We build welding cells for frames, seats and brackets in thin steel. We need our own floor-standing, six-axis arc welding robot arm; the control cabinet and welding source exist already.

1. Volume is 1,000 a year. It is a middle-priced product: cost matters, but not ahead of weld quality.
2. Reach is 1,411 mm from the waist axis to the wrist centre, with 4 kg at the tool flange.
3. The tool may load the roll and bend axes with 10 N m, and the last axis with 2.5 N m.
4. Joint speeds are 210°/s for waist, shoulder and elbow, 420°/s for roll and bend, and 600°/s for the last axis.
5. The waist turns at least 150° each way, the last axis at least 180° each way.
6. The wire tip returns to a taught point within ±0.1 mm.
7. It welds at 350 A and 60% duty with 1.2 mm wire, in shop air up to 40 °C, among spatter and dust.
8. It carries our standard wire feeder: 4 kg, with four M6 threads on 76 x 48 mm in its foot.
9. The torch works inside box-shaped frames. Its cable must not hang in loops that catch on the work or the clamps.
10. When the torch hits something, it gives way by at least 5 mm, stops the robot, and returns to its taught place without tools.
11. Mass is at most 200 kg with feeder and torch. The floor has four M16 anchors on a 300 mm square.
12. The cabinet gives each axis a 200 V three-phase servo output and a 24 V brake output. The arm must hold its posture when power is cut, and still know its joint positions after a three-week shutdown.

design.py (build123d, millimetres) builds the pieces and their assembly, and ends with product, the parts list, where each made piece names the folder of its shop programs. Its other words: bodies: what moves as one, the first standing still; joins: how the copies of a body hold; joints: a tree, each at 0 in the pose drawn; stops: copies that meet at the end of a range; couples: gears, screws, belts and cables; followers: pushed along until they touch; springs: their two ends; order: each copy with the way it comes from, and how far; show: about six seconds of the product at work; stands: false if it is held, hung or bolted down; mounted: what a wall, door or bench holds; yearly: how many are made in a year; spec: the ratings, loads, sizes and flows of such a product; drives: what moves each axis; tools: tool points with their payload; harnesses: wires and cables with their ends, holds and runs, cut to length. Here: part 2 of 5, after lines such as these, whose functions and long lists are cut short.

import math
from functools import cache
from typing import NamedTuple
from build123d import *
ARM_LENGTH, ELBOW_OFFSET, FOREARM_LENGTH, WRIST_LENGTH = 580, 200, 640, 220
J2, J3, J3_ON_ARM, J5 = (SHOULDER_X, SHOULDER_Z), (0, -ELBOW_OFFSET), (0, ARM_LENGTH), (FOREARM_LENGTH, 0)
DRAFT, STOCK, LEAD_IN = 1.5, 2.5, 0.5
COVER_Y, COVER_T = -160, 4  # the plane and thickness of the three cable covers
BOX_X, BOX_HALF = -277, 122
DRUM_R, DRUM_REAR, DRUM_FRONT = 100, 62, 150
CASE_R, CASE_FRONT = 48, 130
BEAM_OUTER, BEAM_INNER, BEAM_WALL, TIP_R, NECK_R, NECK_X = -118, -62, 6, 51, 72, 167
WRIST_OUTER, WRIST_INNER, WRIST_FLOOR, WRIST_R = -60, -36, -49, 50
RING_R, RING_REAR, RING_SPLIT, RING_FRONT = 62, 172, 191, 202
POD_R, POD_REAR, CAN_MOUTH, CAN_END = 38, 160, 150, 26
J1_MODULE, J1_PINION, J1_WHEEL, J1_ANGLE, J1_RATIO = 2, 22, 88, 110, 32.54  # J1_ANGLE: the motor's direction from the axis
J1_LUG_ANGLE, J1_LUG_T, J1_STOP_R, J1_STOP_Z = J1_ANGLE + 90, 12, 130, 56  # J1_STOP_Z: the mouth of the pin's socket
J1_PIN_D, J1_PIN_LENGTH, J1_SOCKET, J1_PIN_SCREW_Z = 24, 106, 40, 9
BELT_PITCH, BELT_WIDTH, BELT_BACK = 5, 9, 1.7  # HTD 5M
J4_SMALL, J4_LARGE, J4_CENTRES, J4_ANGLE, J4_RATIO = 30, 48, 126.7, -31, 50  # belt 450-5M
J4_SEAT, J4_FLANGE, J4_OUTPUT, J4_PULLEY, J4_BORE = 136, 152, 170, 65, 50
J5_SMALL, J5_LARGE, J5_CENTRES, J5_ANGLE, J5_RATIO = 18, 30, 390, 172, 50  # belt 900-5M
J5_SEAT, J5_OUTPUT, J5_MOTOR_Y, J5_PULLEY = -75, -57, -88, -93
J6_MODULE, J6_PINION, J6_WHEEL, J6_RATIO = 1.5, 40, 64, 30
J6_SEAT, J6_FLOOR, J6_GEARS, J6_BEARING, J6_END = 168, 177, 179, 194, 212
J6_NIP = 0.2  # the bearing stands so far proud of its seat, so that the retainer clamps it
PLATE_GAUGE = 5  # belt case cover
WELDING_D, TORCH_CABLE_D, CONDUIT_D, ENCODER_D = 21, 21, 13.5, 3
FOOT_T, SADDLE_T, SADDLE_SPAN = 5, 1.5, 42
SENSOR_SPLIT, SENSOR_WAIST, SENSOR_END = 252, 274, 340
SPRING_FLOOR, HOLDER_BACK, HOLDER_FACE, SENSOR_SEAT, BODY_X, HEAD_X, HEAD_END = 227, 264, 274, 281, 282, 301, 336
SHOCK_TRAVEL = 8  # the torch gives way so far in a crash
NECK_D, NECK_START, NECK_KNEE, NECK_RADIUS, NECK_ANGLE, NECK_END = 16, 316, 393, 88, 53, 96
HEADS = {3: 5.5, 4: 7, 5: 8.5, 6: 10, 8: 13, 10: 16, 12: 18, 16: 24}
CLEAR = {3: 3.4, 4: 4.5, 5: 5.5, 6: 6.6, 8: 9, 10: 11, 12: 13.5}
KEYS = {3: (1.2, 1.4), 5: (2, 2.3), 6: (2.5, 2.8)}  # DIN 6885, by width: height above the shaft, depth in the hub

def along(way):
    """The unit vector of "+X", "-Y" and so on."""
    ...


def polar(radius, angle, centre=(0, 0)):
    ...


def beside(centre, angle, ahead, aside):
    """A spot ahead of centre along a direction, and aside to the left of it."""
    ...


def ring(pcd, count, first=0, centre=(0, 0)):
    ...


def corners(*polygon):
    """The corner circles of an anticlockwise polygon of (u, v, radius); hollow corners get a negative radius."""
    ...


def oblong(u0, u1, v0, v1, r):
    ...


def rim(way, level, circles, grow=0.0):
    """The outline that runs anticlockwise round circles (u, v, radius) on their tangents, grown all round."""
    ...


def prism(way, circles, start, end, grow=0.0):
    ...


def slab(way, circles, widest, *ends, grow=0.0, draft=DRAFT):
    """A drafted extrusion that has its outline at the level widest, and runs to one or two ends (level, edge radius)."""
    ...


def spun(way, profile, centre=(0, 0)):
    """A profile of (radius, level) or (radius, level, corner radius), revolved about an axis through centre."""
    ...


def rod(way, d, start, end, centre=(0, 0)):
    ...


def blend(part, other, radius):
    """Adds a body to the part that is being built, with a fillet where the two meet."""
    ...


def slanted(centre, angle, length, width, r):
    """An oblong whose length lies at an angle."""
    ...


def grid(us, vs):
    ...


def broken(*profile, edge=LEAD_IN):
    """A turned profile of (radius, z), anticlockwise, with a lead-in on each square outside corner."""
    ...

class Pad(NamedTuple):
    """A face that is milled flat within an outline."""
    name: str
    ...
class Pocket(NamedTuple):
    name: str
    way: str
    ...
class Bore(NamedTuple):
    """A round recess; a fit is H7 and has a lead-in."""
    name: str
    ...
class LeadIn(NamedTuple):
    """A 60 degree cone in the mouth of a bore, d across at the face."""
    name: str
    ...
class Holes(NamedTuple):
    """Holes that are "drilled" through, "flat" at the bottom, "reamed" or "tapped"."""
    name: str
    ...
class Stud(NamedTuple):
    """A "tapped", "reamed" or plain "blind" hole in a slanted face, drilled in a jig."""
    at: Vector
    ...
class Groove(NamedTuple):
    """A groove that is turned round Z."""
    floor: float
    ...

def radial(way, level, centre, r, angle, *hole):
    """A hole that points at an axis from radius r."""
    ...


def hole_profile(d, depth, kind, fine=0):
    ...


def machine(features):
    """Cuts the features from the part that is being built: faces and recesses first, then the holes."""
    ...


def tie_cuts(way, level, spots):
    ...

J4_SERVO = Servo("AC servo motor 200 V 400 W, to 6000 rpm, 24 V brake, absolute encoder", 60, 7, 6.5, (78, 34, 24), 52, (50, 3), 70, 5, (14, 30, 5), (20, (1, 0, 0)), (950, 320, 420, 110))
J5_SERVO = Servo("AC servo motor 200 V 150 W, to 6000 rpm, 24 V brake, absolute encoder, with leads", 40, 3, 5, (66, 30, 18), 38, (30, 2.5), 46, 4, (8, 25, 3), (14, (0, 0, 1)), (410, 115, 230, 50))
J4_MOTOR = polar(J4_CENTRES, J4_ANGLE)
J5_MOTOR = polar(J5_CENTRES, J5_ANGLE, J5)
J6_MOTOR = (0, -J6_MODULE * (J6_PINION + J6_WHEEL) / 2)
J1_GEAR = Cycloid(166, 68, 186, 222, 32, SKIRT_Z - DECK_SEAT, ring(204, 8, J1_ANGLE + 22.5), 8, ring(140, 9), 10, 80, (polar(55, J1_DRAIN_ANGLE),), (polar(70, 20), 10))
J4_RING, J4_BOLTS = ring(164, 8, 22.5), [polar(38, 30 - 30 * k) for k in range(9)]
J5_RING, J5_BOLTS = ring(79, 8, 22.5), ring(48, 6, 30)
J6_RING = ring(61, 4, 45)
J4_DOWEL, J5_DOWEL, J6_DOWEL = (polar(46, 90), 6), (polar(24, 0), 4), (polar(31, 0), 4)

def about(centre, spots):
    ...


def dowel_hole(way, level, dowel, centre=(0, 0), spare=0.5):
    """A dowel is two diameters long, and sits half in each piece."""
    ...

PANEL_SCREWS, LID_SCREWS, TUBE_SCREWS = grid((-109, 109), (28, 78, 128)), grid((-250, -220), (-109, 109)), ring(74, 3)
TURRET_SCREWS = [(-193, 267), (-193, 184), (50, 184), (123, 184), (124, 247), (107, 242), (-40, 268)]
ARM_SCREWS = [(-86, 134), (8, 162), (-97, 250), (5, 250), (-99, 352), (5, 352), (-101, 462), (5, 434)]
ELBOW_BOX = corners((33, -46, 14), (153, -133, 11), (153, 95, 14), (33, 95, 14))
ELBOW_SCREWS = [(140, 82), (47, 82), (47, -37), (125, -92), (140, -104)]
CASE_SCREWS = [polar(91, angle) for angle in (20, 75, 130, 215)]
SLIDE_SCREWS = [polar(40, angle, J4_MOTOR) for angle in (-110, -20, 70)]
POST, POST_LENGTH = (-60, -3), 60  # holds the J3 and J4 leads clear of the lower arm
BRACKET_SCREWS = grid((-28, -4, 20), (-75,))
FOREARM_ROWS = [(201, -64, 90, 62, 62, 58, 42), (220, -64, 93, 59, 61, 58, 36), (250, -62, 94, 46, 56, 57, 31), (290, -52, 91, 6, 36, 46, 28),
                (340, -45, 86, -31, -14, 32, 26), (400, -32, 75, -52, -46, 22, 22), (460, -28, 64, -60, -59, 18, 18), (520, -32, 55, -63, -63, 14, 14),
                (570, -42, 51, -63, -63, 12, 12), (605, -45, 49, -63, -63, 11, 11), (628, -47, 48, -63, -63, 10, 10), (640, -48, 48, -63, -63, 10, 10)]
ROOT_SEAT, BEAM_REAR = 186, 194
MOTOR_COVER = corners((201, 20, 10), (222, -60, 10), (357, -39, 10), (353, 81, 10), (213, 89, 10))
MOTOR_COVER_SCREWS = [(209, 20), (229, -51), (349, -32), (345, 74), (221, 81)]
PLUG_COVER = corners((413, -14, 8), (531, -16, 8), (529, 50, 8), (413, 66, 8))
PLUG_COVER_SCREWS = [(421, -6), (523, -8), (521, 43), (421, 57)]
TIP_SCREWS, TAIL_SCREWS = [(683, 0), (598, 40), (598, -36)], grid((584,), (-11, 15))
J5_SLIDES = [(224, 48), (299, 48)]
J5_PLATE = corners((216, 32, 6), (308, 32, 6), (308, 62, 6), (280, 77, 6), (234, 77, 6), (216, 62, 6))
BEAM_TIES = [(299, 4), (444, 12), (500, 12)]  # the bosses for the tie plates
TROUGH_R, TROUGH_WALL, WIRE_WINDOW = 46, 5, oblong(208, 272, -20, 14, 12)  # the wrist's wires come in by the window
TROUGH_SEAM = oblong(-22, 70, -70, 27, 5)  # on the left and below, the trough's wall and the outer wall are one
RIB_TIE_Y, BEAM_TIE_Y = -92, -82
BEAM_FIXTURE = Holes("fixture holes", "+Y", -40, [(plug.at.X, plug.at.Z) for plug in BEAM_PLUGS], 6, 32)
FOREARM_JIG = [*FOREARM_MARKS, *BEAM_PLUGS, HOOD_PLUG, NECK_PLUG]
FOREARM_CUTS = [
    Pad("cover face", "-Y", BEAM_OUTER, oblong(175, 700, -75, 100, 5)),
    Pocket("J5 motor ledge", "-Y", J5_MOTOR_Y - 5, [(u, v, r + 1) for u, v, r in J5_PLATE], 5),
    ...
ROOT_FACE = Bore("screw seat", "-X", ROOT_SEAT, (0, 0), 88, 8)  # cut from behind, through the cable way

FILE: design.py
def beam_section(row, outer):
    """A rounded section that leans in from the flat right side."""
    _, low, high, left_low, left_high, r_low, r_high = row
    lean_low, lean_high = ((y - BEAM_OUTER) * math.tan(math.radians(DRAFT)) for y in (left_low, left_high))
    return corners((outer, low, 10), (left_low, low + lean_low, r_low), (left_high, high - lean_high, r_high), (outer, high, 10))


def beam(outer, wall=0):
    return Solid.make_loft([rim("X", row[0], beam_section(row, outer), -wall) for row in FOREARM_ROWS])


def trough(start, grow=0):
    """The torch cable's way out of the root: round below, flat under the motor's hood."""
    with BuildPart(mode=Mode.PRIVATE) as way:
        add(rod("X", 2 * (TROUGH_R + grow), start, 470))
        add(prism("X", oblong(-70, 70, 27 + grow, 90, 5), 150, 480), mode=Mode.SUBTRACT)
        fillet(way.edges().filter_by(Axis.X).group_by(Axis.Z)[-1], 7 + grow)
    return way.part.solid()


@cache
def forearm_outside():
    with BuildPart() as forearm:
        add(beam(BEAM_OUTER - STOCK))
        add(slab("X", beam_section(FOREARM_ROWS[0], BEAM_OUTER - STOCK), FOREARM_ROWS[0][0], (BEAM_REAR, 5), draft=2))
        add(slab("Y", [(*J5, TIP_R + 0.5)], BEAM_OUTER - 3, (BEAM_INNER + STOCK, 3), draft=1))
        add(spun("X", [(0, NECK_X - STOCK), (NECK_R, NECK_X - STOCK), (NECK_R - 1, 232, 30), (40, 262), (0, 262)]))
    return forearm.part.solid()


@cache
def forearm_room():
    """Motor hood and belt way with their three windows, and the open trough."""
    with BuildPart() as room:
        add(beam(BEAM_OUTER - 1, BEAM_WALL) & prism("Y", oblong(204, 590, -100, 120, 5), -130, 90))
        add(trough(150, TROUGH_WALL), mode=Mode.SUBTRACT)
        add(prism("X", TROUGH_SEAM, 150, 290), mode=Mode.SUBTRACT)
        add([prism("Y", oblong(*span, 4), J5_MOTOR_Y - STOCK, J5_MOTOR_Y + 15) for span in ((195, 231, 36, 100), (291, 307, -80, 100))], mode=Mode.SUBTRACT)
        add([rod("Y", 12, -125, BEAM_OUTER + 6.5, spot) for spot in MOTOR_COVER_SCREWS + PLUG_COVER_SCREWS], mode=Mode.SUBTRACT)
        add([rod("Y", 13, RIB_TIE_Y - STOCK, -80, BEAM_TIES[0]), *(rod("Y", 13, BEAM_TIE_Y - STOCK, -58, spot) for spot in BEAM_TIES[1:])], mode=Mode.SUBTRACT)
        add(prism("Y", corners((219, 20, 6), (235, -44, 8), (342, -28, 8), (339, 70, 8), (300, 79, 20), (232, 80, 5), (213, 65, 5), (213, 32, 5)), BEAM_OUTER - 25, BEAM_OUTER + 10))
        add(prism("Y", corners((428, -6, 8), (516, -8, 8), (514, 41, 8), (428, 53, 8)), BEAM_OUTER - 25, BEAM_OUTER + 10))
        add(prism("Y", [(*J5, 35.5), (574, 27, 8), (574, -14, 8)], BEAM_OUTER + 5.5, -94))
        add(spun("Y", [(0, BEAM_OUTER - 25), (36.5, BEAM_OUTER - 25), (36.5, -94), (32, -94), (32, -40), (0, -40)], J5))
        add(prism("Y", oblong(572, 598, -6, 10, 6), BEAM_OUTER - 25, BEAM_OUTER + 10))
        add(prism("Y", WIRE_WINDOW, -70, -30))
        add(trough(ROOT_SEAT + STOCK))
        add(rod("X", 48, 140, 200))
    return room.part.solid()


def make_forearm():
    with BuildPart() as forearm:
        add(forearm_outside())
        add(forearm_room(), mode=Mode.SUBTRACT)
        machine([BEAM_FIXTURE, *FOREARM_CUTS, ROOT_FACE, *FOREARM_JIG])
    return forearm.part


# ================================================================ wrist housing
WRIST_SIDE = [(0, 0, WRIST_R), (176, -36, 14), (176, 26, 14)]
WRIST_POCKET = [(0, 0, 36), (126, -21, 12), (126, 16, 12)]
GEAR_CASE = [(0, 0, RING_R), (*J6_MOTOR, POD_R)]
WRIST_SCREWS = [(-42, 0), (70, 39), (146, -30), (150, 28), (40, -41)]
GEAR_SCREWS = [*(polar(56.5, angle) for angle in (0, 60, 120, 180)), (-40, -54), (40, -54)]
GEAR_DOWELS = ring(113, 2, -30)  # a round and a diamond pin locate the gear cover, which carries the J6 wheel
J6_INLET, WRIST_PIN = radial("X", 183, (0, 0), RING_R, 30, 5, 13), radial("Y", -45, (0, 0), WRIST_R, 90, 4, 6, "reamed")
REAR_SEAL, RING_BOSS = (55, 63, 5), 169
WRIST_MARKS = grid((163, 176), (-28, 22))
CAN_SCREW, MOTOR_WAY = (CAN_MOUTH - 7, J6_MOTOR[1]), 55
WRIST_TIE, WRIST_TIE_Y = (62, 14), -45
WRIST_CUTS = [
    Pocket("cover face", "+Y", WRIST_INNER + 4, [(0, 0, 60), (143, -48, 12), (148, -33, 12), (148, 40, 12)], 4),
    Bore("screw seat", "+Y", WRIST_FLOOR + 4, (0, 0), 60, 4),
    *tie_cuts("+Y", WRIST_TIE_Y, [WRIST_TIE]),
    Holes("cover screws", "+Y", WRIST_INNER, WRIST_SCREWS, 3, 8, "tapped"),
    Bore("J5 pilot", "-Y", WRIST_OUTER, (0, 0), 64, J5_OUTPUT - WRIST_OUTER, True),
    Holes("sleeve collar", "-Y", J5_OUTPUT, [(0, 0)], 24, 2, "flat"),
    Holes("wire way", "-Y", J5_OUTPUT + 2, [(0, 0)], 18, 7),
    Holes("J5 screws", "-Y", J5_OUTPUT, J5_BOLTS, CLEAR[5], 9),
    dowel_hole("-Y", J5_OUTPUT, J5_DOWEL),
    Holes("mastering holes", "-Y", WRIST_OUTER, WRIST_MARKS, 6, 8, "tapped"),
    Pad("gear case face", "+X", RING_SPLIT, oblong(-70, 70, -125, 70, 5)),
    Bore("wheel room", "+X", RING_SPLIT, (0, 0), 102, RING_SPLIT - J6_FLOOR),
    Bore("rear seal", "+X", J6_FLOOR, (0, 0), *REAR_SEAL[1:], True),
    Bore("shaft way", "+X", J6_FLOOR - REAR_SEAL[2], (0, 0), 56, 4),
    Bore("gearhead pilot", "+X", RING_SPLIT, J6_MOTOR, 68, RING_SPLIT - J6_SEAT, True),
    Bore("motor way", "+X", J6_SEAT, J6_MOTOR, MOTOR_WAY, J6_SEAT - POD_REAR + 4),
    Holes("gearhead screws", "+X", J6_SEAT, about(J6_MOTOR, J6_RING), CLEAR[3], J6_SEAT - POD_REAR),
    Holes("gear cover screws", "+X", RING_SPLIT, GEAR_SCREWS, 4, 11, "tapped"),
    Holes("dowels", "+X", RING_SPLIT, GEAR_DOWELS, 4, 6, "reamed")]
POD_FACE = Bore("can ring's seat", "+X", POD_REAR, J6_MOTOR, 2 * POD_R - 1, 4)  # cut from behind, through the motor way


@cache
def wrist_outside():
    with BuildPart() as wrist:
        add(slab("Y", WRIST_SIDE, WRIST_INNER + STOCK, (WRIST_OUTER, 8)))
        blend(wrist, slab("X", GEAR_CASE, RING_SPLIT + STOCK, (RING_REAR, 4), draft=1), 3)
        add(spun("X", [(0, POD_REAR - STOCK), (POD_R - 2.7, POD_REAR - STOCK), (POD_R - 0.4, J6_SEAT - 2), (POD_R - 0.4, RING_REAR + 8), (0, RING_REAR + 8)], J6_MOTOR))
        add(slab("X", [(0, 0, 38)], RING_REAR + 2, (RING_BOSS, 2), draft=10))
    return wrist.part.solid()


@cache
def wrist_room():
    """The wire pocket in the side plate and the cored gear rooms."""
    with BuildPart() as room:
        add(slab("Y", WRIST_POCKET, WRIST_INNER, (WRIST_FLOOR + 1.5, 3), (-15, 0)))
        add(slab("Y", [(*WRIST_TIE, 6)], WRIST_TIE_Y + 2, (WRIST_FLOOR, 0), draft=-10), mode=Mode.SUBTRACT)
        add(spun("X", [(0, 150), (24, 150), (24, J6_FLOOR + 3), (42, J6_FLOOR + 3), (42, 215), (0, 215)]))
        add(spun("X", [(0, 125), (24.5, 125), (24.5, J6_SEAT + 3), (31, J6_SEAT + 3), (31, 215), (0, 215)], J6_MOTOR))
    return room.part


def make_wrist_housing():
    with BuildPart() as wrist:
        add(wrist_outside())
        add(wrist_room(), mode=Mode.SUBTRACT)
        machine([*WRIST_CUTS, POD_FACE, J6_INLET, WRIST_PIN])
    return wrist.part


# ================================================================ sheet pieces
def sheet(outline, thickness, features):
    with BuildPart() as plate:
        extrude(Face(rim("Z", 0, outline)), thickness, dir=(0, 0, 1))
        machine(features)
    return plate.part


def through(spots, d, thickness=COVER_T):
    return Holes("screws", "+Z", thickness, spots, d, thickness)


def tapped(spots, d, thickness=COVER_T):
    return Holes("screws", "+Z", thickness, spots, d, thickness + 3, "tapped")


def slot(centre, angle, length, width, thickness):
    return Pocket("slot", "+Z", thickness, [(*polar(s * length / 2, angle, centre), width / 2) for s in (-1, 1)], thickness)


def feet(*saddles):
    """The two screws of each saddle (centre, direction of the conduit)."""
    return [polar(s * SADDLE_SPAN / 2, angle + 90, centre) for centre, angle in saddles for s in (-1, 1)]


TURRET_SADDLES, ARM_SADDLES, ELBOW_SADDLES = [((42, 240), 50)], [((-30, 176), 102), ((-51, 412), 86)], [((92, -52), 54), ((84, 58), 140)]
BATTERY, BATTERY_EARS = (-241, -50), grid((0,), (-36, 36))
TERMINAL = (-262, 208)
TERMINAL_SCREWS = about(TERMINAL, grid((-22, 22), (0,)))
SOCKETS, EARTH_STUD = [(78, 79), (8, 79)], (-88, 38)  # the hoods' levers are 58 wide
SOCKET_HOLES = grid((-16, 16), (-41.5, 41.5))  # size 10B bulkhead housing
SOCKET_EARTH = Holes("earth terminal", "+Z", 22, [(0, -28)], 4, 8)
BOARD, BOARD_SIZE, BOARD_HOLES, STANDOFF = (-54, 86), (76, 72), grid((-32, 32), (-30, 30)), 10
BOARD_T, BOARD_CORNER = 1.6, 2

CONNECTOR_PLATE_CUTS = [through(PANEL_SCREWS, CLEAR[5]), *(Pocket("socket", "+Z", COVER_T, slanted(spot, 0, 35, 66, 3), COVER_T) for spot in SOCKETS),
                        tapped([hole for spot in SOCKETS for hole in about(spot, SOCKET_HOLES)], 4), tapped(about(BOARD, BOARD_HOLES), 3), tapped([EARTH_STUD], 6)]
BASE_LID_CUTS = [through(LID_SCREWS, CLEAR[5]), tapped(about(BATTERY, BATTERY_EARS), 4)]
TURRET_COVER_CUTS = [through(TURRET_SCREWS + TERMINAL_SCREWS, CLEAR[5]), through(feet(*TURRET_SADDLES), 6)]
ARM_COVER_CUTS = [through(ARM_SCREWS, CLEAR[5]), through(feet(*ARM_SADDLES), 6)]
ELBOW_COVER_CUTS = [through(ELBOW_SCREWS, CLEAR[5]), through(feet(*ELBOW_SADDLES), 6)]
J1_LUG_HOLES = through(ring(204, 8, -67.5)[:4], CLEAR[8], J1_LUG_T)
J4_PLATE_T, J5_PLATE_T, FOREARM_COVER_T = 12, 4, 2
J4_MOTOR_PLATE = broken((J4_SERVO.pilot[0] / 2, 0), (CASE_R + 1, 0), (CASE_R + 1, J4_PLATE_T), (J4_SERVO.pilot[0] / 2, J4_PLATE_T))
J4_MOTOR_PLATE_CUTS = [tapped(ring(J4_SERVO.pcd, 4, 45), 5, J4_PLATE_T),
                       *(slot((u - J4_MOTOR[0], v - J4_MOTOR[1]), J4_ANGLE, 3, CLEAR[5], J4_PLATE_T) for u, v in SLIDE_SCREWS)]
J5_MOTOR_PLATE_CUTS = [through([J5_MOTOR], J5_SERVO.pilot[0] + 0.2, J5_PLATE_T), tapped(ring(J5_SERVO.pcd, 4, 45, J5_MOTOR), 4, J5_PLATE_T),
                       *(slot(spot, J5_ANGLE, 3, CLEAR[4], J5_PLATE_T) for spot in J5_SLIDES)]


def make_connector_plate():
    return sheet(oblong(-116, 116, 18, 147, 5), COVER_T, CONNECTOR_PLATE_CUTS)


def make_base_lid():
    return sheet(oblong(BOX_X + 2, -211, -118, 118, 6), COVER_T, BASE_LID_CUTS)


def make_turret_cover():
    """Closes the turret's cable box; its tail carries the welding terminal."""
    outline = corners((-200, 173, 8), (133, 173, 10), (133, 253, 10), (63, 299, 16), (-20, 277, 60), (-203, 277, 10), (-215, 268, 10), (-308, 268, 4), (-308, 192, 6), (-215, 186, 10))
    return sheet(outline, COVER_T, TURRET_COVER_CUTS)


def make_arm_cover():
    return sheet(corners((-92, 119, 8), (20, 149, 8), (14, 220, 200), (14, 445, 8), (-110, 478, 8), (-106, 215, 200)), COVER_T, ARM_COVER_CUTS)


def make_elbow_cover():
    return sheet([(u, v, r - 5) for u, v, r in ELBOW_BOX], COVER_T, ELBOW_COVER_CUTS)


def make_motor_cover():
    return sheet(MOTOR_COVER, FOREARM_COVER_T, [through(MOTOR_COVER_SCREWS, CLEAR[4], FOREARM_COVER_T)])


def make_plug_cover():
    return sheet(PLUG_COVER, FOREARM_COVER_T, [through(PLUG_COVER_SCREWS, CLEAR[4], FOREARM_COVER_T)])


def make_belt_case_cover():
    """It goes on beside the J4 motor's plate, once the belt is on and tensioned."""
    horns = [(*polar(DRUM_R - 5.9, J4_ANGLE + s * 23.5), 4) for s in (-1, 1)]
    outline = [(0, 0, DRUM_R - 2), horns[0], (*J4_MOTOR, -CASE_R - 2.5), horns[1]]
    holes = (([POST], CLEAR[4]), (CASE_SCREWS, CLEAR[5]), (BRACKET_SCREWS, CLEAR[8]), ([(0, 0)], 56))
    return sheet(outline, PLATE_GAUGE, [through(spots, d, PLATE_GAUGE) for spots, d in holes])


def make_j1_stop_lug():
    """Four of the J1 reducer's screws hold it under the flange. Its nose bears more than it takes to bend the stop pin."""
    holes = J1_LUG_HOLES.spots
    outline = [(*holes[0], 8.5), (0, 0, 110), (127, -21.5, -13), (141, -4.5, 4), (141, 4.5, 4), (127, 21.5, -13), (0, 0, 110), (*holes[3], 8.5), (0, 0, -J1_GEAR.body / 2 - 0.4)]
    return sheet(outline, J1_LUG_T, [J1_LUG_HOLES])


def make_j4_motor_plate():
    return turned(J4_MOTOR_PLATE, J4_MOTOR_PLATE_CUTS)


def make_j5_motor_plate():
    return sheet(J5_PLATE, J5_PLATE_T, J5_MOTOR_PLATE_CUTS)


SADDLE_HALF, SADDLE_WIDTH = 28, 16
SADDLE_FOOT_CUTS = [tapped(feet(((0, 0), 90)), 5, FOOT_T)]
TIE_T, TIE_REACH, TIE_SPREAD = 2, 20, 7  # a harness is tied on each side of the slot


def make_tie_plate():
    return sheet(oblong(-7, 29, -11, 11, 3), TIE_T, [through([(0, 0)], CLEAR[4], TIE_T), slot((TIE_REACH, 0), 0, 6, 6, TIE_T)])


def make_saddle_foot():
    return sheet(slanted((0, 0), 0, 2 * SADDLE_HALF, SADDLE_WIDTH, 2), FOOT_T, SADDLE_FOOT_CUTS)


def make_saddle():
    r = WELDING_D / 2
    with BuildPart() as saddle:
        with BuildSketch(Plane.XZ) as section:
            with Locations((0, r)):
                Circle(r + SADDLE_T)
            Rectangle(2 * (r + SADDLE_T), r, align=(Align.CENTER, Align.MIN))
            Rectangle(2 * SADDLE_HALF, SADDLE_T, align=(Align.CENTER, Align.MIN))
            with Locations((0, r)):
                Circle(r, mode=Mode.SUBTRACT)
            Rectangle(2 * r, 2 * r, mode=Mode.SUBTRACT)
            for x, y, radius in ((r, 0, 2 * SADDLE_T), (r + SADDLE_T, SADDLE_T, SADDLE_T)):
                fillet([v for v in section.vertices() if math.dist((abs(v.X), v.Y), (x, y)) < 0.01], radius)
        extrude(amount=SADDLE_WIDTH / 2, both=True)
        machine([through(feet(((0, 0), 90)), CLEAR[5], SADDLE_T)])
    return saddle.part


# The feeder bracket is drawn in the elbow's frame
BRACKET_T, BRACKET_BEND, BRACKET_X, BRACKET_TOP, SHELF_Z, SHELF_END, BRACKET_Y = 6, 10, DRUM_REAR - PLATE_GAUGE, -60, -96, -220, (-40, 40)
FEEDER_X, FEEDER_SCREWS = -108, grid((-204, -128), (-24, 24))
BRACKET_HOLES = Holes("screws", "+X", BRACKET_X, BRACKET_SCREWS, CLEAR[8], BRACKET_T)
BRACKET_SLOTS = [slot((x, 16), 90, 8, 6, BRACKET_T)._replace(level=SHELF_Z) for x in (-50, -66, -82)]


def make_feeder_bracket():
    with BuildPart() as bracket:
        with BuildSketch(Plane.XZ) as section:
            inner, outer = (BRACKET_X - BRACKET_T, SHELF_Z), (BRACKET_X, SHELF_Z - BRACKET_T)
            Polygon((SHELF_END, outer[1]), outer, (outer[0], BRACKET_TOP), (inner[0], BRACKET_TOP), inner, (SHELF_END, SHELF_Z), align=None)
            fillet(section.vertices().sort_by_distance(inner)[0], BRACKET_BEND)
            fillet(section.vertices().sort_by_distance(outer)[0], BRACKET_BEND + BRACKET_T)
        extrude(amount=BRACKET_Y[1], both=True)
        machine([BRACKET_HOLES, Holes("screws", "+Z", SHELF_Z, FEEDER_SCREWS, CLEAR[6], BRACKET_T), *BRACKET_SLOTS])
    return bracket.part


# ================================================================ moulded covers
SHELL = 2.5
# outline, height, edge radius, screws (place, size, and the way in which the well opens to the edge), radius at the wells' roots
TIP_DOME = ([(0, 0, TIP_R - 1), (-60, 34, 14), (-60, -25, 14)], 16, 11,
            [*(((u - FOREARM_LENGTH, v), 4, out) for (u, v), out in zip(TIP_SCREWS, (0, 90, -90))), *(((u - FOREARM_LENGTH, v), 3, None) for u, v in TAIL_SCREWS)], SHELL / 2)
WRIST_DOME = ([(0, 0, WRIST_R - 1), (144, -27, 14), (140, 29, 14)], 12, 8, [((u, -v), 3, None) for u, v in WRIST_SCREWS])
J6_LEADS = ((83, 3.7), (59, ENCODER_D))  # place along the wrist and diameter of the motor's and the encoder's lead
WRIST_PORT = (71, 23)  # they leave the cover here
PORT_SLOT = slot(WRIST_PORT, 0, 30, 12, WRIST_DOME[1])._replace(depth=SHELL + 1)


def screw_well(place, r, out):
    return [(*place, r)] if out is None else [(*place, r), (*polar(15, out, place), r)]


def dome_inside(outline, height, edge, wells, root=0):
    room = slab("Z", outline, -1, (height - SHELL, edge - SHELL), grow=-SHELL, draft=5)
    bosses = [slab("Z", screw_well(spot, HEADS[screw] / 2 + 3, out), -2, (height, 0), draft=-1) for spot, screw, out in wells]
    with BuildPart() as hollow:
        add(room)
        add(bosses, mode=Mode.SUBTRACT)
        if root:
            fillet([e for e in new_edges(room, *bosses, combined=hollow.part) if e.center().Z > 0], root)
    return hollow.solids().sort_by(SortBy.VOLUME)[-1]


def dome(outline, height, edge, wells, root=0):
    """A shell that is open below, with a well for each screw."""
    inside = dome_inside(outline, height, edge, wells, root)
    with BuildPart() as cover:
        add(slab("Z", outline, 0, (height, edge), draft=5))
        add([inside, *(slab("Z", screw_well(spot, HEADS[screw] / 2 + 0.8, out), 3, (height + 1, 0), draft=-1) for spot, screw, out in wells)], mode=Mode.SUBTRACT)
        machine([through([spot], CLEAR[screw]) for spot, screw, _ in wells])
    return cover.part


def make_tip_cover():
    return dome(*TIP_DOME)


def make_wrist_cover():
    shell = dome(*WRIST_DOME)
    with BuildPart() as cover:
        add(shell)
        machine([PORT_SLOT])
    return cover.part


CAN_LENGTH, CAN_R = CAN_MOUTH - CAN_END, 34.3
CAN_OUTSIDE = [(0, 0), (CAN_R, 0), (CAN_R - 2.5, CAN_LENGTH, 12), (0, CAN_LENGTH)]
CAN_INSIDE = [(0, 0), (CAN_R - SHELL, 0), (CAN_R - 2.5 - SHELL, CAN_LENGTH - SHELL, 12 - SHELL), (0, CAN_LENGTH - SHELL)]
CAN_CUTS = [Holes("screws", way, s * CAN_R, [(0, CAN_MOUTH - CAN_SCREW[0])], CLEAR[3], 5) for way, s in (("+X", 1), ("-X", -1))]
CAN_SLOT = Pocket("slot for the motor's leads", "-Y", -36, [(0, -8, 7.5), (0, 94, 6)], 8)


def can_shell():
    with BuildPart() as can:
        add(spun("Z", CAN_OUTSIDE))
        add([spun("Z", CAN_INSIDE), *CAN_SLOT.solids()], mode=Mode.SUBTRACT)
    return can.part


def make_motor_can():
    shell = can_shell()
    with BuildPart() as can:
        add(shell)
        machine(CAN_CUTS)
    return can.part


# ================================================================ turned pieces: profiles of (radius, z)
def turned(profile, features=()):
    with BuildPart() as piece:
        with BuildSketch(Plane.XZ):
            Polygon(*profile, align=None)
        revolve(axis=Axis.Z)
        machine(features)
    return piece.part


def sunk_screws(way, level, spots, screw, seat, depth):
    """Clearance holes with a counterbore for the head."""
    return [Holes("screw heads", way, level, spots, HEADS[screw] + 1, seat, "flat"), Holes("screws", way, level, spots, CLEAR[screw], depth)]


J1_PIN_THREAD = (6, 14)
J1_STOP_PIN = broken((J1_PIN_D / 2 - 0.05, 0), (J1_PIN_D / 2 - 0.05, J1_PIN_LENGTH), (0, J1_PIN_LENGTH), *hole_profile(*J1_PIN_THREAD, "tapped")[:0:-1], edge=0.8)
CABLE_TUBE = broken((24.5, 0), (44, 0), (44, 4), (27.48, 4), (27.48, 144), (24.5, 144), edge=1)
CABLE_TUBE_CUTS = [Holes("screws", "-Z", 0, TUBE_SCREWS, CLEAR[5], 4)]
SEAL_RING_X, SEAL_RING_T = DRUM_FRONT + 0.5, 14.5
J4_SEAL_RING = broken((88.03, 0), (94, 0), (94, SEAL_RING_T - 3), (91, SEAL_RING_T), (62, SEAL_RING_T), (62, 11.5), (70, 11.5), (70, 1.5), (88.03, 1.5))
J4_GREASE = polar(76, -82)  # the way to the crossed-roller bearing
J4_SEAL_RING_CUTS = [through(J4_RING, CLEAR[6], SEAL_RING_T), tapped([J4_GREASE], 5, SEAL_RING_T)]
J4_SLEEVE = broken((J4_BORE / 2, 0), (30.9, 0), (30.9, 3), (27.4, 3), (27.4, 121), (J4_BORE / 2, 121), edge=0.8)
J5_SLEEVE = broken((7.2, 0), (11.9, 0), (11.9, 2), (9, 2), (9, 58), (7.2, 58))
# The gearhead's screws hold the can ring on the pod's machined back. Its spigot follows the can's draft, with 0.25 of play a side
CAN_COLLAR, CAN_SPIGOT, CAN_SPIGOT_R = POD_REAR - CAN_MOUTH, 14, CAN_R - SHELL - 0.25
CAN_RING = broken((MOTOR_WAY / 2, 0), (CAN_R + 0.7, 0), (CAN_R + 0.7, CAN_COLLAR), (CAN_SPIGOT_R, CAN_COLLAR), (CAN_SPIGOT_R - 0.25, CAN_COLLAR + CAN_SPIGOT - 1),
                  (CAN_SPIGOT_R - 1, CAN_COLLAR + CAN_SPIGOT), (MOTOR_WAY / 2, CAN_COLLAR + CAN_SPIGOT))
CAN_RING_CUTS = [Holes("gearhead screws", "-Z", 0, J6_RING, 3, 7, "tapped"),
                 *(radial("Z", POD_REAR - CAN_SCREW[0], (0, 0), CAN_SPIGOT_R, angle, 3, 6) for angle in (0, 180))]
FLANGE_BOLTS, WHEEL_BOLTS = ring(62, 6, 30), ring(63, 6)
SHAFT_X, SHAFT_SHOULDER = 170, 18
FLANGE_SHAFT = broken((25, 0), (27.5, 0), (27.5, SHAFT_SHOULDER), (34.99, SHAFT_SHOULDER), (34.99, RING_FRONT - SHAFT_X), (37.5, RING_FRONT - SHAFT_X), (37.5, J6_END - SHAFT_X),
                      (25, J6_END - SHAFT_X))  # it runs right through the gear case, with a seal at each end
FLANGE_SHAFT_CUTS = [Holes("wheel screws", "-Z", SHAFT_SHOULDER, WHEEL_BOLTS, 4, 9, "tapped"), Holes("flange screws", "+Z", J6_END - SHAFT_X, FLANGE_BOLTS, 4, 10, "tapped"),
                     dowel_hole("+Z", J6_END - SHAFT_X, J6_DOWEL, spare=0)]
RETAINER_SCREWS = ring(96, 6, 30)
BEARING_RETAINER = broken((40.5, 0), (52, 0), (52, 6), (42.5, 6), (42.5, 1.5), (40.5, 1.5))
BEARING_RETAINER_CUTS = [through(RETAINER_SCREWS, CLEAR[3], 6)]
INSULATOR_X, TOOL_BOLTS, SENSOR_BOLTS = 203, ring(91, 4, 45), ring(71, 4)
TOOL_DOWEL = (polar(47, 0), 5)
INSULATING_FLANGE = broken((54, 0), (61, 0), (61, 18.5), (55.05, 18.5), (55.05, 17), (25, 17), (25, 9), (37.55, 9), (37.55, 7.5), (54, 7.5))
# Steel sleeves take the preload of the flange screws, and flanged steel inserts, pressed in from behind, carry the tool's threads
INSULATING_FLANGE_CUTS = [Holes("sleeve heads", "+Z", 17, FLANGE_BOLTS, 8.5, 4.5, "flat"), Holes("sleeves and inserts", "+Z", 17, FLANGE_BOLTS + TOOL_BOLTS, 6, 9.5),
                          dowel_hole("+Z", 17, TOOL_DOWEL, spare=0), Holes("insert heads", "-Z", 7.5, TOOL_BOLTS, 10.5, 2.5, "flat"), dowel_hole("-Z", 9, J6_DOWEL)]
FLANGE_PIN = radial("Z", 12, (0, 0), 61, 180, 4, 5, "reamed")  # for the mastering gauge

# The shock sensor. The arc current passes from the cable's pin through the brass body to the neck. The laminate holder carries that body and is all that touches
# the seat, the spring and the switches, so base and housing stay dead; the boot covers the body's head. Three ball-ended pins in three radial vees seat the holder
# without play. However the torch is struck, at least one ball lifts
SEAT_ANGLES, SEAT_R, SWITCH_R, SENSOR_STOP = (15, 135, 255), 25, 26, HOLDER_BACK - SHOCK_TRAVEL
SEATS, SWITCHES = ([polar(r, angle) for angle in SEAT_ANGLES] for r in (SEAT_R, SWITCH_R))

BALL_R, BALL_RISE, VEE_HEIGHT, SWITCH_LENGTH = 3, 2, 3.5, 16
SPRING_D, SPRING_WIRE, SPRING_COILS, SPRING_FITTED, SPRING_FREE = 41, 4, 3, HOLDER_BACK - SPRING_FLOOR, 55.5  # 17 N/mm, 320 N: 17 to 34 N at the tip unseats the torch
POCKET_R, SPIGOT_R = SPRING_D / 2 + 1, SPRING_D / 2 - SPRING_WIRE - 0.7  # room for the coiling's scatter of 0.5 across, and for the 0.3 by which the spring grows in a crash
BASE_HEIGHT, HOUSING_WAIST, HOUSING_SEAT = SENSOR_STOP - WRIST_LENGTH, SENSOR_WAIST - SENSOR_SPLIT, SENSOR_SEAT - SENSOR_SPLIT
SENSOR_BASE = broken((41, 0), (55, 0), (55, 6), (52, 22), (44, 29), (44, SENSOR_SPLIT - WRIST_LENGTH), (30.98, SENSOR_SPLIT - WRIST_LENGTH), (30.98, BASE_HEIGHT), (POCKET_R, BASE_HEIGHT),
                     (POCKET_R, SPRING_FLOOR - WRIST_LENGTH), (16.5, SPRING_FLOOR - WRIST_LENGTH), (16.5, 3), (41, 3))
SENSOR_BASE_CUTS = [*sunk_screws("+Z", 32, TOOL_BOLTS, 4, 24, 32), *sunk_screws("-Z", 0, SENSOR_BOLTS, 4, 24, 32), dowel_hole("-Z", 0, TOOL_DOWEL),
                    Holes("switches", "+Z", BASE_HEIGHT, SWITCHES, 5, SWITCH_LENGTH, "tapped"), Holes("lead ways", "-Z", 0, SWITCHES, 7, 24, "flat")]
SENSOR_HOUSING = broken((31, 0), (40, 0), (40, HOUSING_WAIST), (35.2, HOUSING_WAIST), (35.2, 32), (33, 40), (21, 40), (21, HOUSING_SEAT), (31, HOUSING_SEAT))
BOOT_GROOVE = Groove(34.2, 36, HOUSING_WAIST, 3)
SENSOR_HOUSING_CUTS = [BOOT_GROOVE, Holes("screws", "-Z", 0, SENSOR_BOLTS, 4, 10, "tapped"), Holes("seat vees", "-Z", HOUSING_SEAT, SEATS, 4, 5.5, "reamed")]
BOOT_LENGTH = SENSOR_END - SENSOR_WAIST
BOOT_OUTSIDE = [(40, 0), (26.4, BOOT_LENGTH - 2), (24, BOOT_LENGTH)]
BOOT_INSIDE = [(8.75, BOOT_LENGTH), (8.75, BOOT_LENGTH - 2.5), (23, BOOT_LENGTH - 2.5), (24.2, BOOT_LENGTH - 3.5), (35, 12), (35, 3.2), (BOOT_GROOVE.floor - 0.04, 2.8), (BOOT_GROOVE.floor - 0.04, 0)]
HEAD_R, BODY_THREAD, BODY_DOWEL, NUT_SEAT, PIN_D, NOSE_D = 17, 16, ((-12.5, 0), 4), 288, 12, 11
# The holder's rim and skirt fall away to the rear, so that it can rock in the housing and in the spring
TORCH_HOLDER = broken(*((r, x - HOLDER_BACK) for r, x in ((13, SENSOR_STOP), (14.2, SENSOR_STOP), (SPIGOT_R, HOLDER_BACK - 3), (SPIGOT_R, HOLDER_BACK), (28.2, HOLDER_BACK), (30.4, HOLDER_FACE - 1.5), (30.4, HOLDER_FACE),
                                                         (HEAD_R, HOLDER_FACE), (HEAD_R, HEAD_X), (8.02, HEAD_X), (8.02, NUT_SEAT), (13, NUT_SEAT))))
TORCH_HOLDER_CUTS = [Holes("seat pins", "+Z", HOLDER_FACE - HOLDER_BACK, SEATS, 4, 5.5, "reamed"), dowel_hole("+Z", HEAD_X - HOLDER_BACK, BODY_DOWEL)]
BODY_LENGTH = HEAD_END - BODY_X
TORCH_BODY = broken((PIN_D / 2, 0), (8, 0), (8, HEAD_X - BODY_X), (HEAD_R, HEAD_X - BODY_X), (HEAD_R, BODY_LENGTH), (8.02, BODY_LENGTH), (8.02, NECK_START - BODY_X), (PIN_D / 2, NECK_START - BODY_X))
PINCH_X, PINCH_SEAT, KEY_X = 11.5, 6, HEAD_END - 4
PINCH_SCREWS = grid((PINCH_X,), (26.5, 39, 48.5))  # one clamps the cable's pin, two the neck
BODY_SLIT = Pocket("slit", "+Y", 1, [(24, 31, 25), (24, 85, 25)], 2)
TORCH_BODY_CUTS = [*(Pocket("screw seat", "+Y", HEAD_R, [(x, z, 4), (x + 8, z, 4)], HEAD_R - PINCH_SEAT) for x, z in PINCH_SCREWS), Holes("screws", "+Y", PINCH_SEAT, PINCH_SCREWS, CLEAR[4], 5.5),
                   Holes("pinch screws", "+Y", -1, PINCH_SCREWS, 4, 14, "tapped"), Pocket("key slot", "+Z", BODY_LENGTH, oblong(-13, -5, -2.01, 2.01, 1.6), 7),
                   dowel_hole("-Z", HEAD_X - BODY_X, BODY_DOWEL, spare=0)]
NECK_CUTS = [Stud(Vector(), along("-X"), NOSE_D, 9, "reamed"), Stud(Vector(KEY_X - NECK_START, -NECK_D / 2, 0), along("-Y"), 4, 4, "reamed")]  # for the pin's nose, and the key
NECK_MOUTH = LeadIn("O-ring's lead-in", "-X", 0, (0, 0), 13)
HOLDER_THREAD, NOZZLE_THREAD, FINE_PITCH = 12, 16, 1  # M12 x 1 and M16 x 1
TIP_HOLDER = broken((4.4, -8), (4.75, -8), (4.95, -7.7), (4.95, 0), (7.5, 0), (7.5, 24), (6, 24), (6, 40), (5.2, 40.8), (5.2, 70), (3, 70), (3, 60), (2.5, 60), (2.5, 58.4), (3.5, 58), (3.5, -5.5), edge=0.4)
TIP_HOLDER_CUTS = [Holes("gas ports", way, 6, [(0, 55)], 2, 12) for way in ("+X", "+Y")]
NOZZLE = broken((8.2, 0), (9.5, 0), (9.5, 42), (7.5, 60), (6, 60), (6, 56), (7.5, 40), (7.5, 14), (8, 14), (8, 3), (8.2, 3), edge=0.3)


def make_j1_stop_pin():
    return turned(J1_STOP_PIN)


def make_cable_tube():
    return turned(CABLE_TUBE, CABLE_TUBE_CUTS)


def make_j4_seal_ring():
    return turned(J4_SEAL_RING, J4_SEAL_RING_CUTS)


def make_j4_sleeve():
    return turned(J4_SLEEVE)


def make_j5_sleeve():
    return turned(J5_SLEEVE)


def make_can_ring():
    return turned(CAN_RING, CAN_RING_CUTS)


def make_flange_shaft():
    return turned(FLANGE_SHAFT, FLANGE_SHAFT_CUTS)


def make_bearing_retainer():
    return turned(BEARING_RETAINER, BEARING_RETAINER_CUTS)


def make_insulating_flange():
    return turned(INSULATING_FLANGE, [*INSULATING_FLANGE_CUTS, FLANGE_PIN])


def make_sensor_base():
    return turned(SENSOR_BASE, SENSOR_BASE_CUTS)


def make_sensor_housing():
    return turned(SENSOR_HOUSING, SENSOR_HOUSING_CUTS)


def make_torch_body():
    return turned(TORCH_BODY, [*TORCH_BODY_CUTS, BODY_SLIT])


def make_torch_holder():
    return turned(TORCH_HOLDER, TORCH_HOLDER_CUTS)


def make_sensor_boot():
    return turned(BOOT_OUTSIDE + BOOT_INSIDE)


def make_tip_holder():
    return turned(TIP_HOLDER, TIP_HOLDER_CUTS)


def make_nozzle():
    return turned(NOZZLE)


NECK_WALL, NECK_TANGENT = 3, NECK_RADIUS * math.tan(math.radians(NECK_ANGLE / 2))


def swan_neck(outside, bore, start, end):
    """A tube along the neck: start counts from the neck's root, end from its knee."""
    knee = (NECK_KNEE - NECK_START, 0)
    with BuildPart() as neck:
        with BuildLine(Plane.XZ):
            FilletPolyline((start, 0), knee, polar(end, -NECK_ANGLE, knee), radius=NECK_RADIUS)
        with BuildSketch(Plane.YZ.offset(start)):
            Circle(outside / 2)
            Circle(bore / 2, mode=Mode.SUBTRACT)
        sweep()
    return neck.part


def make_torch_neck():
    tube = swan_neck(NECK_D, NECK_D - 2 * NECK_WALL, 0, NECK_END)
    with BuildPart() as neck:
        add(tube)
        machine([NECK_MOUTH, *NECK_CUTS])
    return neck.part


def make_sensor_spring():
    return annulus(SPRING_D - 2 * SPRING_WIRE, SPRING_D, SPRING_FITTED)


J6_VENT_R, J6_VENT_ANGLE = 24, -60
GEAR_COVER_T, J6_VENT = RING_FRONT - J6_NIP - RING_SPLIT, polar(J6_VENT_R, J6_VENT_ANGLE, J6_MOTOR)
GEAR_COVER_CUTS = [Bore("bearing seat", "+Z", GEAR_COVER_T, (0, 0), 86, 8 - J6_NIP, True), Bore("hub way", "+Z", J6_BEARING - RING_SPLIT, (0, 0), 81, 4),
                   *sunk_screws("+Z", GEAR_COVER_T, GEAR_SCREWS, 4, 4.5, GEAR_COVER_T), Holes("retainer screws", "+Z", GEAR_COVER_T, RETAINER_SCREWS, 3, 7, "tapped"),
                   Holes("dowels", "+Z", GEAR_COVER_T, GEAR_DOWELS, 4, GEAR_COVER_T + 1, "reamed"), Holes("grease outlet", "+Z", GEAR_COVER_T, [J6_VENT], 5, 9, "tapped")]


def make_gear_cover():
    return sheet(GEAR_CASE, GEAR_COVER_T, GEAR_COVER_CUTS)


# ================================================================ gears and pulleys
J1_BACKLASH, J6_BACKLASH, J1_FACE, J6_FACE = 0.08, 0.06, 12, 10  # each gear's teeth are so much thinner
# The J1 pair is finish-hobbed from quenched and tempered steel on its ground bores, with no heat after it, in place of hardened and ground teeth; 530 MPa on the flanks at peak torque
J1_WHEEL_SCREWS = ring(88, 6)
J1_WHEEL_BLANK = broken((35.01, 0), (90, 0), (90, J1_FACE), (38.8, J1_FACE), (38, J1_FACE + 0.8), (38, 19), (35.01, 19))
J1_WHEEL_CUTS = [Holes("screws", "-Z", 0, J1_WHEEL_SCREWS, CLEAR[5], J1_FACE)]
J1_PINION_BLANK, J1_KEYWAY = broken((9.51, 0), (24, 0), (24, J1_FACE + 3), (17, J1_FACE + 3), (16, J1_FACE + 4), (16, 42), (9.51, 42)), (6, 12.3)  # DIN 6885 key 6 x 6
J6_WHEEL_BLANK = broken((35.5, 0), (49.5, 0), (49.5, J6_FACE), (38.3, J6_FACE), (37.5, J6_FACE + 0.8), (37.5, 15), (35.01, 15), (35.01, 8.5), (27.7, 8.5), (27.7, 4.5), (35.5, 4.5))
J6_WHEEL_CUTS = [Holes("screws", "-Z", 4.5, WHEEL_BOLTS, CLEAR[4], 4)]
# The J6 pinion is split. Three springs turn its loose half against the keyed one, so that each bears on one flank of the wheel's teeth: run-out and centre
# distance neither bind the mesh nor leave play in it. They hold 3.2 N m at the flange, more than its rated moment
J6_HALF, J6_HUB_R, J6_SPLIT, J6_END_PLAY = J6_FACE / 2, 11, 8, 0.05
J6_SPREAD = math.degrees(2 * J6_BACKLASH / (J6_MODULE * J6_PINION / 2))  # between the halves' teeth
J6_SPRING_D, J6_SPRING_WIRE, J6_SPRING_COILS, J6_SPRING_FITTED, J6_SPRING_FREE, J6_SPRING_R = 6, 1, 7, 13, 16, 19  # 11.6 N/mm, 35 N
# The loose half is wound on by one tooth and held by a 3 mm pin, which is drawn out through the grease outlet once the wheel is in mesh
J6_PIN_ANGLE = J6_VENT_ANGLE - 90 - 180 / J6_PINION
J6_SPRING_ANGLES = [J6_PIN_ANGLE + angle for angle in (60, 180, 300)]
J6_PINION_BLANK = broken((5.01, 0), (J6_HUB_R - 0.02, 0), (J6_HUB_R - 0.02, J6_SPLIT), (31.5, J6_SPLIT), (31.5, J6_SPLIT + J6_HALF), (8, J6_SPLIT + J6_HALF), (8, 7.5), (5.01, 7.5), edge=0.3)
J6_KEYWAY, J6_CLIP_GROOVE = (3, 6.4), Groove(10.5, 12, 1.6, 1.3)  # DIN 6885 key 3 x 3, DIN 471 circlip 22
J6_LOOSE_BLANK = broken((J6_HUB_R, 0), (31.5, 0), (31.5, J6_HALF), (J6_HUB_R, J6_HALF), edge=0.3)


def scissor_cuts(way, level, hand):
    """In the face toward the other half: the pin's hole, and for each spring a pocket with a square seat at one end."""
    width, depth, face = J6_SPRING_D + 0.4, J6_SPRING_D / 2 + 0.2, J6_SPRING_FITTED / 2
    return [*(Pocket(name, way, level, slanted(beside((0, 0), angle, J6_SPRING_R, hand * (face - length / 2)), angle, across, length, 1.6), depth)
              for angle in J6_SPRING_ANGLES for name, across, length in (("spring pocket", width, J6_SPRING_FREE + 2), ("spring seat", width + 3.2, 3.6))),
            Holes("pin", way, level, [polar(J6_VENT_R, J6_PIN_ANGLE)], 3, J6_HALF)]


J6_PINION_CUTS, J6_LOOSE_CUTS = [J6_CLIP_GROOVE, *scissor_cuts("-Z", J6_SPLIT, -1)], scissor_cuts("+Z", J6_HALF, 1)


def involute(module, teeth, backlash):
    """The outline of a 20 degree spur gear with a tooth on +X; its tips reach a little past the blank."""
    pitch = module * teeth / 2
    base, root, tip = pitch * math.cos(math.radians(20)), pitch - 1.25 * module, pitch + 1.05 * module
    unrolled = lambda r: math.tan(math.acos(base / r)) - math.acos(base / r)
    half = lambda r: math.degrees((math.pi * module / 2 - backlash) / 2 / pitch + unrolled(pitch) - unrolled(max(r, base)))
    radii = [max(base, root), pitch, tip]
    edges = []
    for k in range(teeth):
        here, after = 360 * k / teeth, 360 * (k + 1) / teeth
        rise, fall = ([polar(r, here + s * half(r)) for r in radii] for s in (-1, 1))
        edges += [Edge.make_three_point_arc(*rise), Edge.make_line(rise[2], fall[2]), Edge.make_three_point_arc(*fall[::-1])]
        gap = [fall[0], polar(root, here + half(root)), polar(root, after - half(root)), polar(radii[0], after - half(root))]
        edges += [Edge.make_line(a, b) for a, b in zip(gap, gap[1:]) if math.dist(a, b) > 0.001]
    return Face(Wire(edges))


def gear(profile, module, teeth, backlash, features=(), keyway=None):
    blank = turned(profile, features)
    with BuildPart() as wheel:
        add(blank)
        extrude(involute(module, teeth, backlash), 50, both=True, mode=Mode.INTERSECT)
        if keyway:
            Box(keyway[1], keyway[0], 100, align=(Align.MIN, Align.CENTER, Align.CENTER), mode=Mode.SUBTRACT)
    return wheel.part


def make_j1_wheel():
    return gear(J1_WHEEL_BLANK, J1_MODULE, J1_WHEEL, J1_BACKLASH, J1_WHEEL_CUTS)


def make_j1_pinion():
    return gear(J1_PINION_BLANK, J1_MODULE, J1_PINION, J1_BACKLASH, keyway=J1_KEYWAY)


def make_j6_wheel():
    return gear(J6_WHEEL_BLANK, J6_MODULE, J6_WHEEL, J6_BACKLASH, J6_WHEEL_CUTS)


def make_j6_pinion():
    return gear(J6_PINION_BLANK, J6_MODULE, J6_PINION, J6_BACKLASH, J6_PINION_CUTS, J6_KEYWAY)


def make_j6_scissor_gear():
    return gear(J6_LOOSE_BLANK, J6_MODULE, J6_PINION, J6_BACKLASH, J6_LOOSE_CUTS)


def make_j6_scissor_spring():
    return annulus(J6_SPRING_D - 2 * J6_SPRING_WIRE, J6_SPRING_D, J6_SPRING_FITTED)


GROOVE_R, GROOVE_DEPTH, PULLEY_FACE, PULLEY_FLANGE = 1.65, 2.15, 11, 1.5  # HTD 5M
SECOND_FLANGE, SECOND_FLANGE_FLARE, SECOND_FLANGE_PRESS = 2, 1.5, 0.06


class Pulley(NamedTuple):
    """From z = 0: the hub, then the teeth. The one flange is at the hub or at the far end; a short belt's two pulleys guide it from opposite sides.
    Each pulley of a long belt has a second flange, which is pressed on its hub, or on a spigot of the hub's size behind the teeth."""
    teeth: int
    bore: float
    hub: float
    hub_length: float
    flange: float
    far_flange: bool
    screw: int
    key: int
    spigot: float = 0

    @property
    def keyway(self):
        return self.key, self.bore / 2 + KEYS[self.key][1]

    @property
    def r(self):
        return round(self.teeth * BELT_PITCH / math.tau - 0.57, 2)

    @property
    def teeth_from(self):
        return self.hub_length + (0 if self.far_flange else PULLEY_FLANGE)

    def profile(self):
        a, b, flange = self.teeth_from, self.teeth_from + PULLEY_FACE, self.flange / 2
        rim_part = [(self.r, a), (self.r, b), (flange, b), (flange, b + PULLEY_FLANGE)] if self.far_flange else [(flange, self.hub_length), (flange, a), (self.r, a), (self.r, b)]
        if self.spigot:
            rim_part += [(self.hub / 2, b), (self.hub / 2, b + self.spigot)]
        return broken((self.bore / 2 + 0.01, 0), (self.hub / 2, 0), (self.hub / 2, self.hub_length), *rim_part, (self.bore / 2 + 0.01, rim_part[-1][1]), edge=0.3)

    def second_flange(self):
        """Its upper face lies against the teeth, with a lead-in for its seat and a flare for the belt."""
        bore, outside, t = (self.hub - SECOND_FLANGE_PRESS) / 2, self.flange / 2, SECOND_FLANGE
        return [(bore, 0), (outside, 0), (outside, t - LEAD_IN), (outside - SECOND_FLANGE_FLARE, t), (bore + LEAD_IN, t), (bore, t - LEAD_IN)]

    def set_screw(self):
        """It sits in the hub or, where that is too short, in the floor of a tooth groove."""
        r, z = (self.hub / 2, self.hub_length / 2) if self.hub_length > self.screw + 2 else (self.r, self.teeth_from + PULLEY_FACE / 2)
        return Stud(Vector(r, 0, z), Vector(1, 0, 0), self.screw, r - self.bore / 2 + 2)


J4_DRIVER, J4_DRIVEN = Pulley(J4_SMALL, 14, 30, 7.5, J4_SERVO.pilot[0] - 1, False, 4, 5), Pulley(J4_LARGE, 64, 79, 10, 80, False, 4, 5)  # the motor's plate passes over the driver
J5_DRIVER, J5_DRIVEN = Pulley(J5_SMALL, 8, 21, 4, 32, True, 3, 3), Pulley(J5_LARGE, 26, 40, 3, 50, False, 3, 5, spigot=2.5)  # short hubs keep the belt 3.5 or more from the cast walls and bosses


def pulley(size):
    blank = turned(size.profile(), [size.set_screw()])
    with BuildPart() as wheel:
        add(blank)
        with BuildSketch(Plane.XY.offset(size.teeth_from)):
            with PolarLocations(size.r - GROOVE_DEPTH + 4, size.teeth):
                SlotOverall(8, 2 * GROOVE_R)
        extrude(amount=PULLEY_FACE, mode=Mode.SUBTRACT)
        Box(size.keyway[1], size.key, 100, align=(Align.MIN, Align.CENTER, Align.CENTER), mode=Mode.SUBTRACT)
    return wheel.part


def make_j4_motor_pulley():
    return pulley(J4_DRIVER)


def make_j4_input_pulley():
    return pulley(J4_DRIVEN)


def make_j5_motor_pulley():
    return pulley(J5_DRIVER)


def make_j5_input_pulley():
    return pulley(J5_DRIVEN)


def make_j5_motor_pulley_flange():
    return turned(J5_DRIVER.second_flange())


def make_j5_input_pulley_flange():
    return turned(J5_DRIVEN.second_flange())


def make_encoder_board():
    return sheet(slanted((0, 0), 0, *BOARD_SIZE, BOARD_CORNER), BOARD_T, [through(BOARD_HOLES, 3.2, BOARD_T)])


# ================================================================ bought parts: bearings are plain rings and reducers have no teeth
def annulus(bore, outside, width):
    return turned([(bore / 2, 0), (outside / 2, 0), (outside / 2, width), (bore / 2, width)])


def unit(*bodies, less=(), features=()):
    with BuildPart() as piece:
        add(list(bodies))
        for body in less:
            add(body, mode=Mode.SUBTRACT)
        machine(features)
    return piece.part


def block(x0, x1, y0, y1, z0, z1):
    return Solid.make_box(x1 - x0, y1 - y0, z1 - z0, Plane((x0, y0, z0)))


def shaft_key(d, width, start, end):
    return block(d / 2 - 2, d / 2 + KEYS[width][0], -width / 2, width / 2, start, end)


def hexagon(across, start, end):
    return Solid.extrude(Face(Wire.make_polygon([(*spot, start) for spot in ring(across / math.cos(math.pi / 6), 6)])), (0, 0, end - start))


@cache
def make_screw(standard, d, length):
    key, head = {3: 2.5, 4: 3, 5: 4, 6: 5, 8: 6, 10: 8, 12: 10}[d], HEADS[d] / 2
    shank = [(0, -length), (d / 2 - 0.4, -length), (d / 2, 0.4 - length), (d / 2, 0)]
    if standard == "ISO4026":
        return unit(spun("Z", [*shank, (0, 0)]), less=[hexagon(d / 2, -0.4 * length, 0)])
    if standard == "ISO7380":
        return unit(spun("Z", [*shank, (0.95 * d, 0), (0.95 * d, 0.15 * d), (0.5 * d, 0.55 * d), (0, 0.55 * d)]), less=[hexagon(key - 0.5, 0.15 * d, d)])
    return unit(spun("Z", [*shank, (head, 0), (head, 0.9 * d), (head - 0.1 * d, d), (0, d)]), less=[hexagon(key, 0.45 * d, d)])


# ---------------------------------------------------------------- servo motors: flange on z = 0, shaft toward +z, sockets toward +x
def octagon(side, corner):
    a, b = side / 2, side / 2 - corner
    return corners(*((u, v, side / 30) for u, v in ((b, -a), (a, -b), (a, b), (b, a), (-b, a), (-a, b), (-a, -b), (-b, -a))))


def socket_centre(motor, encoder):
    """The middle of the power socket on the brake, or of the signal socket on the encoder."""
    size, out = motor.sockets
    z = -sum(motor.lengths[:2]) - motor.lengths[2] / 2 if encoder else -motor.lengths[0] - motor.lengths[1] / 2
    return Vector(motor.side / 2 + size / 2 - 3, (size / 2 + 1) * out[2] * (1 if encoder else -1), z)


def socket_mouth(motor, encoder):
    return socket_centre(motor, encoder) + Vector(motor.sockets[1]) * (motor.sockets[0] / 2)


def socket_block(motor, encoder):
    (x, y, z), half = socket_centre(motor, encoder), motor.sockets[0] / 2
    return block(motor.cap / 2 - 3, x + half, y - half, y + half, z - half, z + half)


def screw_ways(motor, start, end):
    return [rod("Z", HEADS[motor.screw] + motor.screw / 3, start, end, spot) for spot in ring(motor.pcd, 4, 45)]


def make_stator(motor):
    length, shaft = motor.lengths[0], motor.shaft[0]
    return unit(prism("Z", octagon(motor.side, motor.corner / 2 + 1.5), -motor.flange, 0), prism("Z", octagon(motor.side - 1, motor.corner), -length, -motor.flange),
                rod("Z", motor.pilot[0] - 0.02, 0, motor.pilot[1]),
                less=[*screw_ways(motor, -length, -motor.flange), rod("Z", shaft + 4.06, -14, 6), rod("Z", 0.45 * motor.side + 1, 6 - length, -12), rod("Z", 0.8 * shaft + 0.06, -length, -13)],
                features=[Holes("screws", "+Z", 0, ring(motor.pcd, 4, 45), CLEAR[motor.screw], motor.flange)])


def make_brake(motor):
    front, rear = -motor.lengths[0], -sum(motor.lengths[:2])
    return unit(prism("Z", octagon(motor.side, motor.corner), rear, front), socket_block(motor, False),
                less=[*screw_ways(motor, rear, front), rod("Z", 0.8 * motor.shaft[0] + 1, rear, front), rod("Z", 0.6 * motor.side + 2, front - 8.2, front - 3.8)])


def make_encoder(motor):
    front, rear = -sum(motor.lengths[:2]), -sum(motor.lengths)
    return unit(slab("Z", slanted((0, 0), 0, motor.cap, motor.cap, motor.cap / 2 - 5 if motor.side < 100 else 14), front, (rear, 3)), socket_block(motor, True),
                less=[*screw_ways(motor, rear, front), rod("Z", 0.6 * motor.cap + 2, rear + 4, front)])


def shaft_thread(motor):
    """The three large motors have a thread in the end of the shaft."""
    return Holes("end screw", "+Z", motor.shaft[1], [(0, 0)] if motor.side >= 80 else [], 6, 17, "tapped")


def make_rotor(motor):
    """Shaft, magnets, brake disc and code disc."""
    (d, length, key), stator, brake = motor.shaft, -motor.lengths[0], -sum(motor.lengths[:2])
    bodies = [spun("Z", broken((0, 0), (d / 2, 0), (d / 2, length), (0, length))), rod("Z", d + 4, -13, motor.pilot[1] + 1), rod("Z", 0.45 * motor.side, stator + 6.1, -12.1),
              rod("Z", 0.8 * d, brake - 8, -13), rod("Z", 0.6 * motor.side, stator - 8, stator - 4), rod("Z", 0.6 * motor.cap, brake - 8, brake - 6)]
    if key:
        return unit(*bodies, shaft_key(d, key, max(length - 34, 5), length - 3), features=[shaft_thread(motor)])
    return unit(*bodies, less=[block(d / 2 - 0.5, d, -d, d, 5, length)])


# ---------------------------------------------------------------- cycloidal reducers: the carrier's face at the origin
def bearing_rows(size):
    return 10, size.length - 14


def make_cycloid_case(size, way):
    inner, r, groove = size.carrier / 2, size.body / 2, size.flange_to + 3
    seats = [rod(way, size.carrier + 10, row, row + 10) for row in bearing_rows(size)]
    profile = [(inner + 0.05, 6), (r, 6), (r, size.flange_from), (size.flange / 2, size.flange_from), (size.flange / 2, size.flange_to), (r - 0.01, size.flange_to), (r - 0.01, groove),
               (r - 1.5, groove), (r - 1.5, groove + 2.8), (r - 0.01, groove + 2.8), (r - 0.01, size.length - 1), (r - 1, size.length), (inner + 0.05, size.length)]
    return unit(spun(way, profile), less=seats, features=[Holes("screws", way, size.flange_from, size.case_spots, CLEAR[size.case_screw], size.flange_to - size.flange_from)])


def carrier_threads(size, way):
    return Holes("screws", way, 0, size.carrier_spots, size.carrier_screw, 2 * size.carrier_screw + 1, "tapped")
